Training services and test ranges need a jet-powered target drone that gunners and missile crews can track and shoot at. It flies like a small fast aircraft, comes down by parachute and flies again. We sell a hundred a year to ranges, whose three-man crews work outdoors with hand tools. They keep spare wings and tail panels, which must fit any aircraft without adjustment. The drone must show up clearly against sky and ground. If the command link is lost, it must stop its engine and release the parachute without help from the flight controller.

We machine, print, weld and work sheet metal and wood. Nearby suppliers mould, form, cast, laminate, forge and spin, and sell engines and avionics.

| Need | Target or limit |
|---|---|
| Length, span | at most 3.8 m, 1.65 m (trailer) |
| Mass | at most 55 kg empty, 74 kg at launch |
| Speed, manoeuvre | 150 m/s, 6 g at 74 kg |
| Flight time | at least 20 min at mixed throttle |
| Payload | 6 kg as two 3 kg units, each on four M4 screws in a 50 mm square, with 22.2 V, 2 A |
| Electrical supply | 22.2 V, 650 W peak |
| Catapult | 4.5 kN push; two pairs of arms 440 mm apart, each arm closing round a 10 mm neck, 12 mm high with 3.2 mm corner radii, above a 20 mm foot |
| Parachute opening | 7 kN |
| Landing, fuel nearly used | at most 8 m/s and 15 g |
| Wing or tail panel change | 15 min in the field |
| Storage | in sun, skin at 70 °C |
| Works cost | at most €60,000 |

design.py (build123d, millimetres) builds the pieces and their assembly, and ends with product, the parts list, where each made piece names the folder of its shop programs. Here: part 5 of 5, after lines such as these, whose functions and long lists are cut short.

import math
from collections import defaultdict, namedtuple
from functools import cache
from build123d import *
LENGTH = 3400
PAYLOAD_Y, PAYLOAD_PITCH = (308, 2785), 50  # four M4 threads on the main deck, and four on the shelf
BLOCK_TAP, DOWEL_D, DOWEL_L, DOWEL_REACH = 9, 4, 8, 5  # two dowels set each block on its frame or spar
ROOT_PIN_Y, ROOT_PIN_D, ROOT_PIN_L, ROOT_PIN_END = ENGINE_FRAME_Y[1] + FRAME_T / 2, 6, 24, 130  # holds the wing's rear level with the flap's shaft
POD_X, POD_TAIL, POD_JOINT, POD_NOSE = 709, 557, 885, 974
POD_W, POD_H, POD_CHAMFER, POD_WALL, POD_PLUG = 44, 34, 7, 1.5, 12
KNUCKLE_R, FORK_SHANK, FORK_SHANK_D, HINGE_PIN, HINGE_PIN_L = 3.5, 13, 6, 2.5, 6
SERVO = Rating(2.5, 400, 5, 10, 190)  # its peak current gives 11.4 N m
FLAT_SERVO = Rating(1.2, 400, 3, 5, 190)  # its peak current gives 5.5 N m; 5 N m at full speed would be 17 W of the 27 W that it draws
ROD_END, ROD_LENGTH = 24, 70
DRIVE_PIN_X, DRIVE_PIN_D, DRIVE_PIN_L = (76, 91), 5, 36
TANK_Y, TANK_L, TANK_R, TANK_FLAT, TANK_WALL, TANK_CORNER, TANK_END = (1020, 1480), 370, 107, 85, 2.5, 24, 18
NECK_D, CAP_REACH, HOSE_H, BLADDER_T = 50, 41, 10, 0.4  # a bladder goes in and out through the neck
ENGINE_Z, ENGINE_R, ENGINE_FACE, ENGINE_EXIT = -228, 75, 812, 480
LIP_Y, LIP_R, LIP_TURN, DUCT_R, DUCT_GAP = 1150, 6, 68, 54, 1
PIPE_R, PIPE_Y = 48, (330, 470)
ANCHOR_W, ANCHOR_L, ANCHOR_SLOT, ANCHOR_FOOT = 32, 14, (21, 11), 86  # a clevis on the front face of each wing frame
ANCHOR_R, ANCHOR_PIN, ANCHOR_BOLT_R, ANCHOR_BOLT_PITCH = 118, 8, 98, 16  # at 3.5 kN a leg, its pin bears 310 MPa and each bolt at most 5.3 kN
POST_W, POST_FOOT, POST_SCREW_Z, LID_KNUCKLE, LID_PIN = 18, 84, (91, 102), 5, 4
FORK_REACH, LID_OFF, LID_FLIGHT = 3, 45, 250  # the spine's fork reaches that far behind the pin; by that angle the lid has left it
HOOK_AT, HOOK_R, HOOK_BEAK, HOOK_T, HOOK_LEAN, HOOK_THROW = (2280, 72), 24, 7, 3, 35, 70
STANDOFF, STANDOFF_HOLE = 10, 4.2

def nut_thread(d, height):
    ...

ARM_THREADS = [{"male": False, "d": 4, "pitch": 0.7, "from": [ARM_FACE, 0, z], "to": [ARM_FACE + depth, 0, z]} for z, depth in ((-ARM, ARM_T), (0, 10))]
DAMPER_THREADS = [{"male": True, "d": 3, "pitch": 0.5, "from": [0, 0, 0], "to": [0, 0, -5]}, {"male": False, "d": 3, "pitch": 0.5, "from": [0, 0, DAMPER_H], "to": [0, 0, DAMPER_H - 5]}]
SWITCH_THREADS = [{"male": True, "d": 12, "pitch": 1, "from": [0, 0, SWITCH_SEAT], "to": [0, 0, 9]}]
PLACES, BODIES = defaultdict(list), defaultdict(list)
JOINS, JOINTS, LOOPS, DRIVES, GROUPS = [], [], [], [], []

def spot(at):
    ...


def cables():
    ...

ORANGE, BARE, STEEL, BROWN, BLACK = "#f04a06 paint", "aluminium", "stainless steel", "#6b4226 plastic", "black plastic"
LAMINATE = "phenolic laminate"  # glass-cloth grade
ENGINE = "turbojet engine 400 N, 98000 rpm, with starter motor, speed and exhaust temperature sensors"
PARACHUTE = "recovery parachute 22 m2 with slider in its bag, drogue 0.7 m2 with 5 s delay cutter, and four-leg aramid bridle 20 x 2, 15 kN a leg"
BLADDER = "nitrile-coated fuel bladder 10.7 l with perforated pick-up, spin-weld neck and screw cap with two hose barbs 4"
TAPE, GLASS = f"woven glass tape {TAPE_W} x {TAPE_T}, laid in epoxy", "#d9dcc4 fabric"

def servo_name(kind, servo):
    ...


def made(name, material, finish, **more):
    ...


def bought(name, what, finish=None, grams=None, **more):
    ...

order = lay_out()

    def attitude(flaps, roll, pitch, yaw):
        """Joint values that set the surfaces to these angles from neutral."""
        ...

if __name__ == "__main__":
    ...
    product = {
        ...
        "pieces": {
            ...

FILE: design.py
            **made("Right wing upper skin", "PC", ORANGE),
            **made("Right wing lower skin", "PC", ORANGE),
            **made("Left wing upper skin", "PC", ORANGE),
            **made("Left wing lower skin", "PC", ORANGE),
            **made("Right tail upper skin", "PC", ORANGE),
            **made("Right tail lower skin", "PC", ORANGE),
            **made("Left tail upper skin", "PC", ORANGE),
            **made("Left tail lower skin", "PC", ORANGE),
            **made("Strake skin", "PC", ORANGE),
            **made("Mirrored strake skin", "PC", ORANGE),
            **made("Flap skin", "PC", ORANGE),
            **made("Mirrored flap skin", "PC", ORANGE),
            **made("Ruddervator skin", "PC", ORANGE),
            **made("Mirrored ruddervator skin", "PC", ORANGE),
            **made("Right aileron upper skin", "PC", ORANGE),
            **made("Right aileron lower skin", "PC", ORANGE),
            **made("Left aileron upper skin", "PC", ORANGE),
            **made("Left aileron lower skin", "PC", ORANGE),
            **made("Antenna cap", "PA12", ORANGE),
            **made("Flap core", "PA12", ORANGE),
            **made("Right aileron core", "PA12", ORANGE),
            **made("Left aileron core", "PA12", ORANGE),
            **made("Ruddervator core", "PA12", ORANGE),
            **made("Tail tip", "PA12", ORANGE),
            **made("Pod", "PA12", ORANGE),
            **made("Pod nose", "PA12", ORANGE),
            **made("Right blister", "PA12", ORANGE),
            **made("Left blister", "PA12", ORANGE),
            **made("Right servo cover", "PA12", ORANGE),
            **made("Left servo cover", "PA12", ORANGE),
            **made("Pylon nose", "PA12", ORANGE),
            **made("Tail hatch frame", "PA12", BLACK),
            **made("Latch housing", "PA12", BLACK),
            **made("Main battery tray", "PA12", BLACK),
            **made("Recovery battery tray", "PA12", BLACK),
            **made("End frame", LAMINATE, BROWN),
            **made("Tail frame", "aluminium 6061-T6", BARE),
            **made("Engine frame", "aluminium 6061-T6", BARE),
            **made("Wing frame", "aluminium 6061-T6", BARE),
            **made("Joint frame", "aluminium 6061-T6", BARE),
            **made("Latch frame", "aluminium 6061-T6", BARE),
            **made("Bay frame", "aluminium 6061-T6", BARE),
            **made("Nose frame", "aluminium 6061-T6", BARE),
            **made("Deck cleat", "aluminium 6061-T6", BARE),
            **made("Nose ring", "aluminium 6061-T6", BARE),
            **made("Main joiner block", "aluminium 6061-T6", BARE),
            **made("Front joiner block", "aluminium 6061-T6", BARE),
            **made("Tail fitting", "aluminium 6061-T6", BARE),
            **made("Front tail fitting", "aluminium 6061-T6", BARE),
            **made("Wing root rib", LAMINATE, BROWN),
            **made("Wing inner rib", LAMINATE, BROWN),
            **made("Wing middle rib", LAMINATE, BROWN),
            **made("Wing tip rib", "aluminium 6061-T6", BARE),
            **made("Servo shelf", "aluminium 6061-T6", BARE),
            **made("Tail root rib", LAMINATE, BROWN),
            **made("Tail inner rib", LAMINATE, BROWN),
            **made("Tail middle rib", LAMINATE, BROWN),
            **made("Right engine rail", "aluminium 6061-T6", BARE),
            **made("Left engine rail", "aluminium 6061-T6", BARE),
            **made("Bearing cup", "aluminium 6061-T6", BARE),
            **made("Cowl spacer", "aluminium 6061-T6", BARE),
            **made("Lid spine", "aluminium 6061-T6", ORANGE),
            **made("Hinge post", "aluminium 6061-T6", ORANGE),
            **made("Front spar", "aluminium 7075-T6", BARE),
            **made("Main spar", "aluminium 7075-T6", BARE),
            **made("Rear spar", LAMINATE, BROWN),
            **made("Main joiner", "aluminium 7075-T6", BARE),
            **made("Front joiner", "aluminium 7075-T6", BARE),
            **made("Rear tail tube", "aluminium 7075-T6", BARE),
            **made("Front tail tube", "aluminium 7075-T6", BARE),
            **made("Lever", "aluminium 7075-T6", BARE),
            **made("Launch shoe", "aluminium 7075-T6", BARE),
            **made("Riser anchor", "aluminium 7075-T6", ORANGE),
            **made("Drive jaw", "aluminium 7075-T6", BARE),
            **made("Hinge fork", "aluminium 7075-T6", ORANGE),
            **made("Right top longeron", "aluminium 5052-H32", BARE),
            **made("Left top longeron", "aluminium 5052-H32", BARE),
            **made("Side longeron", "PC", BLACK),
            **made("Bay longeron", "aluminium 5052-H32", BARE),
            **made("Hatch bridge", "aluminium 5052-H32", BARE),
            **made("Drive plate", "aluminium 5052-H32", BARE),
            **made("Main deck", "aluminium 5052-H32", BARE),
            **made("Fore deck", "aluminium 5052-H32", BARE),
            **made("Payload shelf", "aluminium 5052-H32", BARE),
            **made("Parachute box", "aluminium 5052-H32", BARE),
            **made("Long hatch", "ASA", ORANGE),
            **made("Rear hatch", "ASA", ORANGE),
            **made("Parachute lid", "ASA", ORANGE),
            **made("Cowl", "aluminium 5052-H32", ORANGE),
            **made("Intake lip", "aluminium 5052-H32", ORANGE),
            **made("Intake duct", "aluminium 5052-H32", ORANGE),
            **made("Nacelle former", "aluminium 5052-H32", ORANGE),
            **made("Bay ring", LAMINATE, BROWN),
            **made("Tank cradle", LAMINATE, BROWN),
            **made("Wing servo rib", LAMINATE, BROWN),
            **made("Wing flap rib", LAMINATE, BROWN),
            **made("Wing front rib", LAMINATE, BROWN),
            **made("Rear strake rib", LAMINATE, BROWN),
            **made("Middle strake rib", LAMINATE, BROWN),
            **made("Front strake rib", LAMINATE, BROWN),
            **made("Wing outer rib", LAMINATE, ORANGE),
            **made("Tail outer rib", LAMINATE, ORANGE),
            **made("Flap spar", LAMINATE, ORANGE),
            **made("Aileron spar", LAMINATE, ORANGE),
            **made("Ruddervator spar", LAMINATE, ORANGE),
            **made("Latch hook", "stainless steel 304", STEEL),
            **made("Engine band", "stainless steel 304", STEEL),
            **made("Nacelle cone", "stainless steel 304", STEEL),
            **made("Exhaust pipe", "stainless steel 304", STEEL),
            **made("Heat shield", "stainless steel 304", STEEL),

            **made("Torque shaft", "stainless steel 303", ORANGE),
            **made("Hinge eye", "phosphor bronze", "bronze"),
            **made("Fuel tank", "HDPE", "#e9dfbf plastic"),
            **made("Landing pad", "rubber NBR", "black rubber"),
            **made("Power board", "FR4", "green plastic"),
            **bought("Engine", ENGINE, STEEL, 3300),
            **bought("Engine rotor", ENGINE, STEEL, 700),
            **bought("Servo", servo_name("brushless servo actuator", SERVO), BLACK, 270),
            **bought("Servo arm", servo_name("brushless servo actuator", SERVO), "red paint", 25, threads=ARM_THREADS),
            **bought("Flat servo", servo_name("flat brushless servo", FLAT_SERVO), BLACK, 75),
            **bought("Flat servo arm", servo_name("flat brushless servo", FLAT_SERVO), "red paint", 15, threads=ARM_THREADS),
            **bought("Rod end", "rod end SI 4, female M4", STEEL, 7, threads=[{"male": False, "d": 4, "pitch": 0.7, "from": [0, 0, ROD_END], "to": [0, 0, 11]}]),
            **bought("Rod end ball", "rod end SI 4, female M4", STEEL, 3),
            **bought("Pushrod", f"ROD M4x{ROD_LENGTH}"),
            **bought("Bearing outer ring", "BEARING 6800"),
            **bought("Bearing inner ring", "BEARING 6800"),
            **bought("Autopilot", "autopilot 5 V 2 W with inertial sensors and satellite receiver", "dark grey paint", 80),
            **bought("Damper", "rubber bobbin damper 8 x 8, M3 male and female", "black rubber", 3, threads=DAMPER_THREADS),
            **bought("Termination receiver", "flight termination receiver 24 V 2 W, with antenna socket", "red paint", 50),
            **bought("Engine controller", "turbojet controller 24 V 8 A, with cool-down run", "blue paint", 110),
            **bought("Air trap", "fuel air trap 150 ml with bleed screw", "#e9dfbf plastic", 110),
            **bought("Fuel filter", "inline fuel filter 20 micron", BARE, 30),
            **bought("Fuel pump", "brushless gear fuel pump 24 V 60 W, 1.5 l/min", "dark grey paint", 210),
            **bought("Shut-off valve", "solenoid fuel valve 24 V 4 W, shut without current", "brass", 90),
            **bought("Radio", "telemetry radio and data hub 24 V 10 W", "dark grey paint", 160),
            **bought("Transponder", "air-traffic transponder 24 V 8 W", BLACK, 260),
            **bought("Miss-distance indicator", "miss-distance indicator 24 V 5 W", "dark grey paint", 180),
            **bought("Scoring sensor", "pressure sensor for a miss-distance indicator, 5 V 0.1 W", BLACK, 15),
            **bought("Payload outlet", "payload outlet 24 V 2 A with CAN, keyed and capped", BLACK, 12),
            **bought("Main battery", "lithium battery 22.2 V 10 Ah with protection board, thermistor and 30 A fuse at its terminal", "blue plastic", 1350),
            **bought("Recovery battery", "lithium battery 22.2 V 2.2 Ah with protection board, thermistor and 7.5 A fuse at its terminal", "blue plastic", 350),
            **bought("Main battery foam", "self-adhesive foam tape 16 x 4, drawn squeezed to 3", "black rubber", 6, material="foam"),
            **bought("Recovery battery foam", "self-adhesive foam tape 16 x 4, drawn squeezed to 3", "black rubber", 4, material="foam"),
            **bought("Key switch", "key switch 48 V 40 A, bush M12x1", BLACK, 45, threads=SWITCH_THREADS),
            **bought("Switch nut", "ISO4035 M12x1"),
            **bought("Root socket", "keyed bulkhead plug and socket, 3 poles, 4 A", BLACK, 10),
            **bought("Satellite antenna", "satellite patch antenna 36 x 7", "white plastic", 20),
            **bought("Blade antenna", "blade antenna 0.8 to 2.5 GHz", "white paint", 50),
            **bought("Pitot tube", "pitot tube with air data sensor 5 V 0.2 W", STEEL, 50),
            **bought("Radar lens", "Luneburg radar lens 98 with collar", "white plastic", 380),
            **bought("Grommet", "slit fluorosilicone grommet 8 x 12 for 3 mm sheet", "black rubber", 1, material="silicone"),
            **bought("Cable bush", "split nylon cable bush 8 x 12 x 8", BLACK, 1, material="PA6"),
            **bought("Edging", "fluorosilicone edging strip 10 x 1.5", "black rubber", 3, material="silicone"),
            **bought("Tank fitting", "spin-weld boss with hose barb 4", "white plastic", 2, material="HDPE"),
            **bought("Blanking plug", "spin-weld blanking plug", "white plastic", 3, material="HDPE"),
            **bought("Filler cap", BLADDER, "red plastic", 40, material="HDPE"),
            **bought("Fuel bladder", BLADDER, "black rubber", 130, material="rubber NBR"),
            **bought("Fuel coupling", "dry-break fuelling coupling with cap and hose barb 4", BARE, 15),
            **bought("Overboard vent", "bulkhead tank vent with hose barb 4", BARE, 6),
            **bought("Insulating mat", "aerogel insulating mat 2 mm", "grey felt", 30, material="felt"),
            **bought("Parachute", PARACHUTE, "#c8401e fabric", 3150, material="fabric"),
            **bought("Riser", PARACHUTE, "#e6dfc8 fabric", 30, material="fabric"),
            **bought("Right rear riser", PARACHUTE, "#e6dfc8 fabric", 45, material="fabric"),
            **bought("Left rear riser", PARACHUTE, "#e6dfc8 fabric", 45, material="fabric"),
            **bought("Airbag", "vented landing airbag 700 x 500 x 470 in its tray, with blower 24 V 50 W", ORANGE, 850),
            **bought("Wing edge tape", f"{TAPE}, 730 long", GLASS, 12, material="fabric"),
            **bought("Tail edge tape", f"{TAPE}, 325 long", GLASS, 6, material="fabric"),
            **bought("Strake edge tape", f"{TAPE}, 685 long", GLASS, 10, material="fabric"),
            **bought("Tail seam tape", f"{TAPE}, 260 long", GLASS, 4, material="fabric"),
            **bought("Fore seam tape", f"{TAPE}, 705 long", GLASS, 12, material="fabric"),
            **bought("Cone seam tape", f"{TAPE}, 225 long", GLASS, 4, material="fabric"),
            **bought("Lid plunger", "spring plunger 10 x 22, 40 N, stroke 10, shown pressed", STEEL, 12),
            **bought("Lid sensor", "proximity switch 8 mm, 24 V, range 4 mm on all metals", STEEL, 12),
            **bought("Drive pin", f"hardened dowel pin ISO 8734 {DRIVE_PIN_D} x {DRIVE_PIN_L}", STEEL, 5.5, material="bearing steel 100Cr6"),
            **bought("Hinge pin", f"ISO2338 {HINGE_PIN}x{HINGE_PIN_L}"),
            **bought("Lid pin", f"ISO2338 {LID_PIN}x{POST_W}"),
            **bought("Anchor pin", f"hardened dowel pin ISO 8734 {ANCHOR_PIN} x {ANCHOR_W}", STEEL, 12.5, material="bearing steel 100Cr6"),
            **bought("Root pin", f"ISO2338 {ROOT_PIN_D}x{ROOT_PIN_L}"),
            **bought("Dowel", f"ISO2338 {DOWEL_D}x{DOWEL_L}"),
            **bought("Standoff", f"STANDOFF M3x{STANDOFF}"),
            **bought("Clinch nut M3", "CLINCH M3"),
            **bought("Insert M3x5", "INSERT M3x5"),
            **bought("Insert M4x6", "INSERT M4x6"),
            **bought("Set screw M4x6", "ISO4026 M4x6"),
            **bought("Lock nut M3", "all-metal lock nut DIN 980 M3", STEEL, 0.5, threads=nut_thread(3, 3.7)),
            **bought("Nut M4", "ISO4032 M4"),
            **bought("Lock nut M6", "all-metal lock nut DIN 980 M6", STEEL, 2.5, threads=nut_thread(6, 6)),
            **bought("Shield spacer", "stainless spacer 3.2 x 6 x 2", STEEL, 0.3),
            **bought("Painted screw M3x8", "ISO7380 M3x8", ORANGE),
            **bought("Screw M4x8", "ISO4762 M4x8"),
            **bought("Screw M4x10", "ISO4762 M4x10"),
            **bought("Screw M4x12", "ISO4762 M4x12"),
            **bought("Screw M4x16", "ISO4762 M4x16"),
            **bought("Screw M4x35", "ISO4762 M4x35"),
            **bought("Screw M5x16", "ISO4762 M5x16"),
            **bought("Screw M6x20", "ISO4762 M6x20"),
            **bought("Screw M6x45", "ISO4762 M6x45"),
            **bought("Screw M6x65", "ISO4762 M6x65"),
            **bought("Button screw M3x6", "ISO7380 M3x6"),
            **bought("Button screw M3x8", "ISO7380 M3x8"),
            **bought("Button screw M3x10", "ISO7380 M3x10"),
            **bought("Button screw M4x10", "ISO7380 M4x10"),
            **bought("Countersunk screw M3x8", "ISO10642 M3x8", ORANGE),
        },
        "bodies": BODIES,
        "joins": JOINS,
        "joints": JOINTS,
        "loops": LOOPS,
        "stops": [{"joint": "lid.turn", "at": 0, "between": ["Parachute lid-1", "Latch frame-1"]}],
        "drives": DRIVES,
        # The neutral point lies at y 1210, and the centre of gravity at 1270 empty and 1315 fuelled. To keep it within 1350, the 6 kg of
        # training equipment go half on the shelf in the nose and half on the main deck under the rear hatch, each on four M4 threads.
        "tools": [{"on": "Payload shelf-1", "at": spot((0, PAYLOAD_Y[1], 30)), "payload_kg": 3}, {"on": "Main deck-1", "at": spot((0, PAYLOAD_Y[0], -10)), "payload_kg": 3}],
        "balances": True,  # it flies
        # It has no undercarriage: a cradle or the launcher holds it.
        # Recovery: the lid flies off and draws the drogue out on its lanyard. The drogue, of 0.4 m2 drag area, pulls 6.6 kN at 150 m/s;
        #   5 s later, under 60 m/s, its cutter frees the main canopy, whose slider keeps the shock to 5 kN. The aircraft hangs level on its
        #   four legs, and lands at 6.8 m/s on the airbag, which takes 1.3 kJ in the 250 mm that it reaches below the nacelle, at 13 g.
        #   It then settles on its two pads and one pod.
        "stands": False,
        # Screws in metal threads and inserts have a nylon locking patch; by the engine, all-metal lock nuts hold them.
        # Supply: main battery 22.2 V 10 Ah, fused with 30 A at its terminal, through the right key switch and a 2 x 4 mm2 lead to J1 of the
        #   power board, 29 A with all peaks together. That switch cuts all drives but the latch. The left one arms the recovery battery,
        #   22.2 V 2.2 Ah, fused with 7.5 A at its terminal, whose lead runs to J13 on the far side of the loom's edged way.
        # Servos, 22.2 V, a fuse each: 4 A for the four of 2.5 A peak (flaps, ruddervators), 2 A for the two of 1.2 A (ailerons, through the
        #   root sockets). Each has its driver and encoder inside, and a three-core lead of 0.5 mm2 to a latching 5 A plug; the autopilot gives the pulses.
        # Engine rail, 22.2 V, fuse 10 A: engine controller, 8 A peak; from there the pump (2.7 A) and the engine's loom (starter, igniter,
        #   speed and exhaust temperature sensors). Valve, 22.2 V 0.2 A, fuse 1 A, through relay K1.
        # Avionics rail, 22.2 V, fuse 3 A: radio, and from its hub pitot sensor, transponder and miss-distance indicator with its two sensors, 1.1 A.
        #   Radio, transponder and termination receiver each have a coax to a blade antenna of their own.
        # Payload outlets, 22.2 V 2 A and CAN, fuse 3 A each.
        # From either battery, through a diode each: termination receiver, latch servo (1.2 A) and lid sensor, fuse 3 A; airbag blower (2.3 A), fuse 4 A;
        #   the board's 5 V 0.5 A converter, fuse 1 A, for the autopilot with the satellite antenna on its coax.
        # Latch: the servo opens while its input is high. The autopilot (for a landing) and the termination receiver each raise it through a diode,
        #   and both read the lid sensor. The blower starts once the latch is open and the lid has gone.
        # Stop: the termination receiver holds K1 in. When it lets go, the valve shuts; then it opens the latch. The engine controller keeps
        #   its supply: it stops the pump, and turns the engine with the starter until it is cool.
        "cables": cables(),
        "order": order,
        "show": [
            {"move": {**attitude(25, 0, 15, 0), "engine": 720}, "seconds": 1},  # launch
            {"move": {**attitude(0, 20, 8, 10), "engine": 1800}, "seconds": 1},  # turn right
            {"move": {**attitude(-15, -20, 8, -15), "engine": 2880}, "seconds": 1},  # turn left
            {"move": {**attitude(0, 0, -22, 0), "engine": 3960}, "seconds": 0.8},  # dive
            {"move": {**attitude(30, 0, 22, 0), "engine": 4320}, "seconds": 0.8},  # slow down and stop the engine
            {"move": {"latch": HOOK_THROW}, "seconds": 0.4},
            {"move": {"lid.turn": LID_OFF}, "seconds": 0.6},  # the plunger lifts the lid, and the air throws it up
            {"move": {"lid.slide": LID_FLIGHT}, "seconds": 0.5},  # and off its pin
        ],
        "spec": {
            "size": [LENGTH, 2 * POD_X + POD_W, None], "grams": 44000, "volts": 22.2, "watts": 650,
            "flows": [
                {"of": "air", "in": spot((0, LIP_Y - 10, ENGINE_Z)), "out": spot((0, PIPE_Y[0] + 10, ENGINE_Z))},
                *[{"of": "kerosene", "in": spot((0, y + TANK_L / 2 + CAP_REACH - 2, TANK_FLAT + HOSE_H)), "out": spot((0, y + TANK_L / 2 - CAP_REACH + 2, TANK_FLAT + HOSE_H))} for y in TANK_Y],
            ],
        },
    }
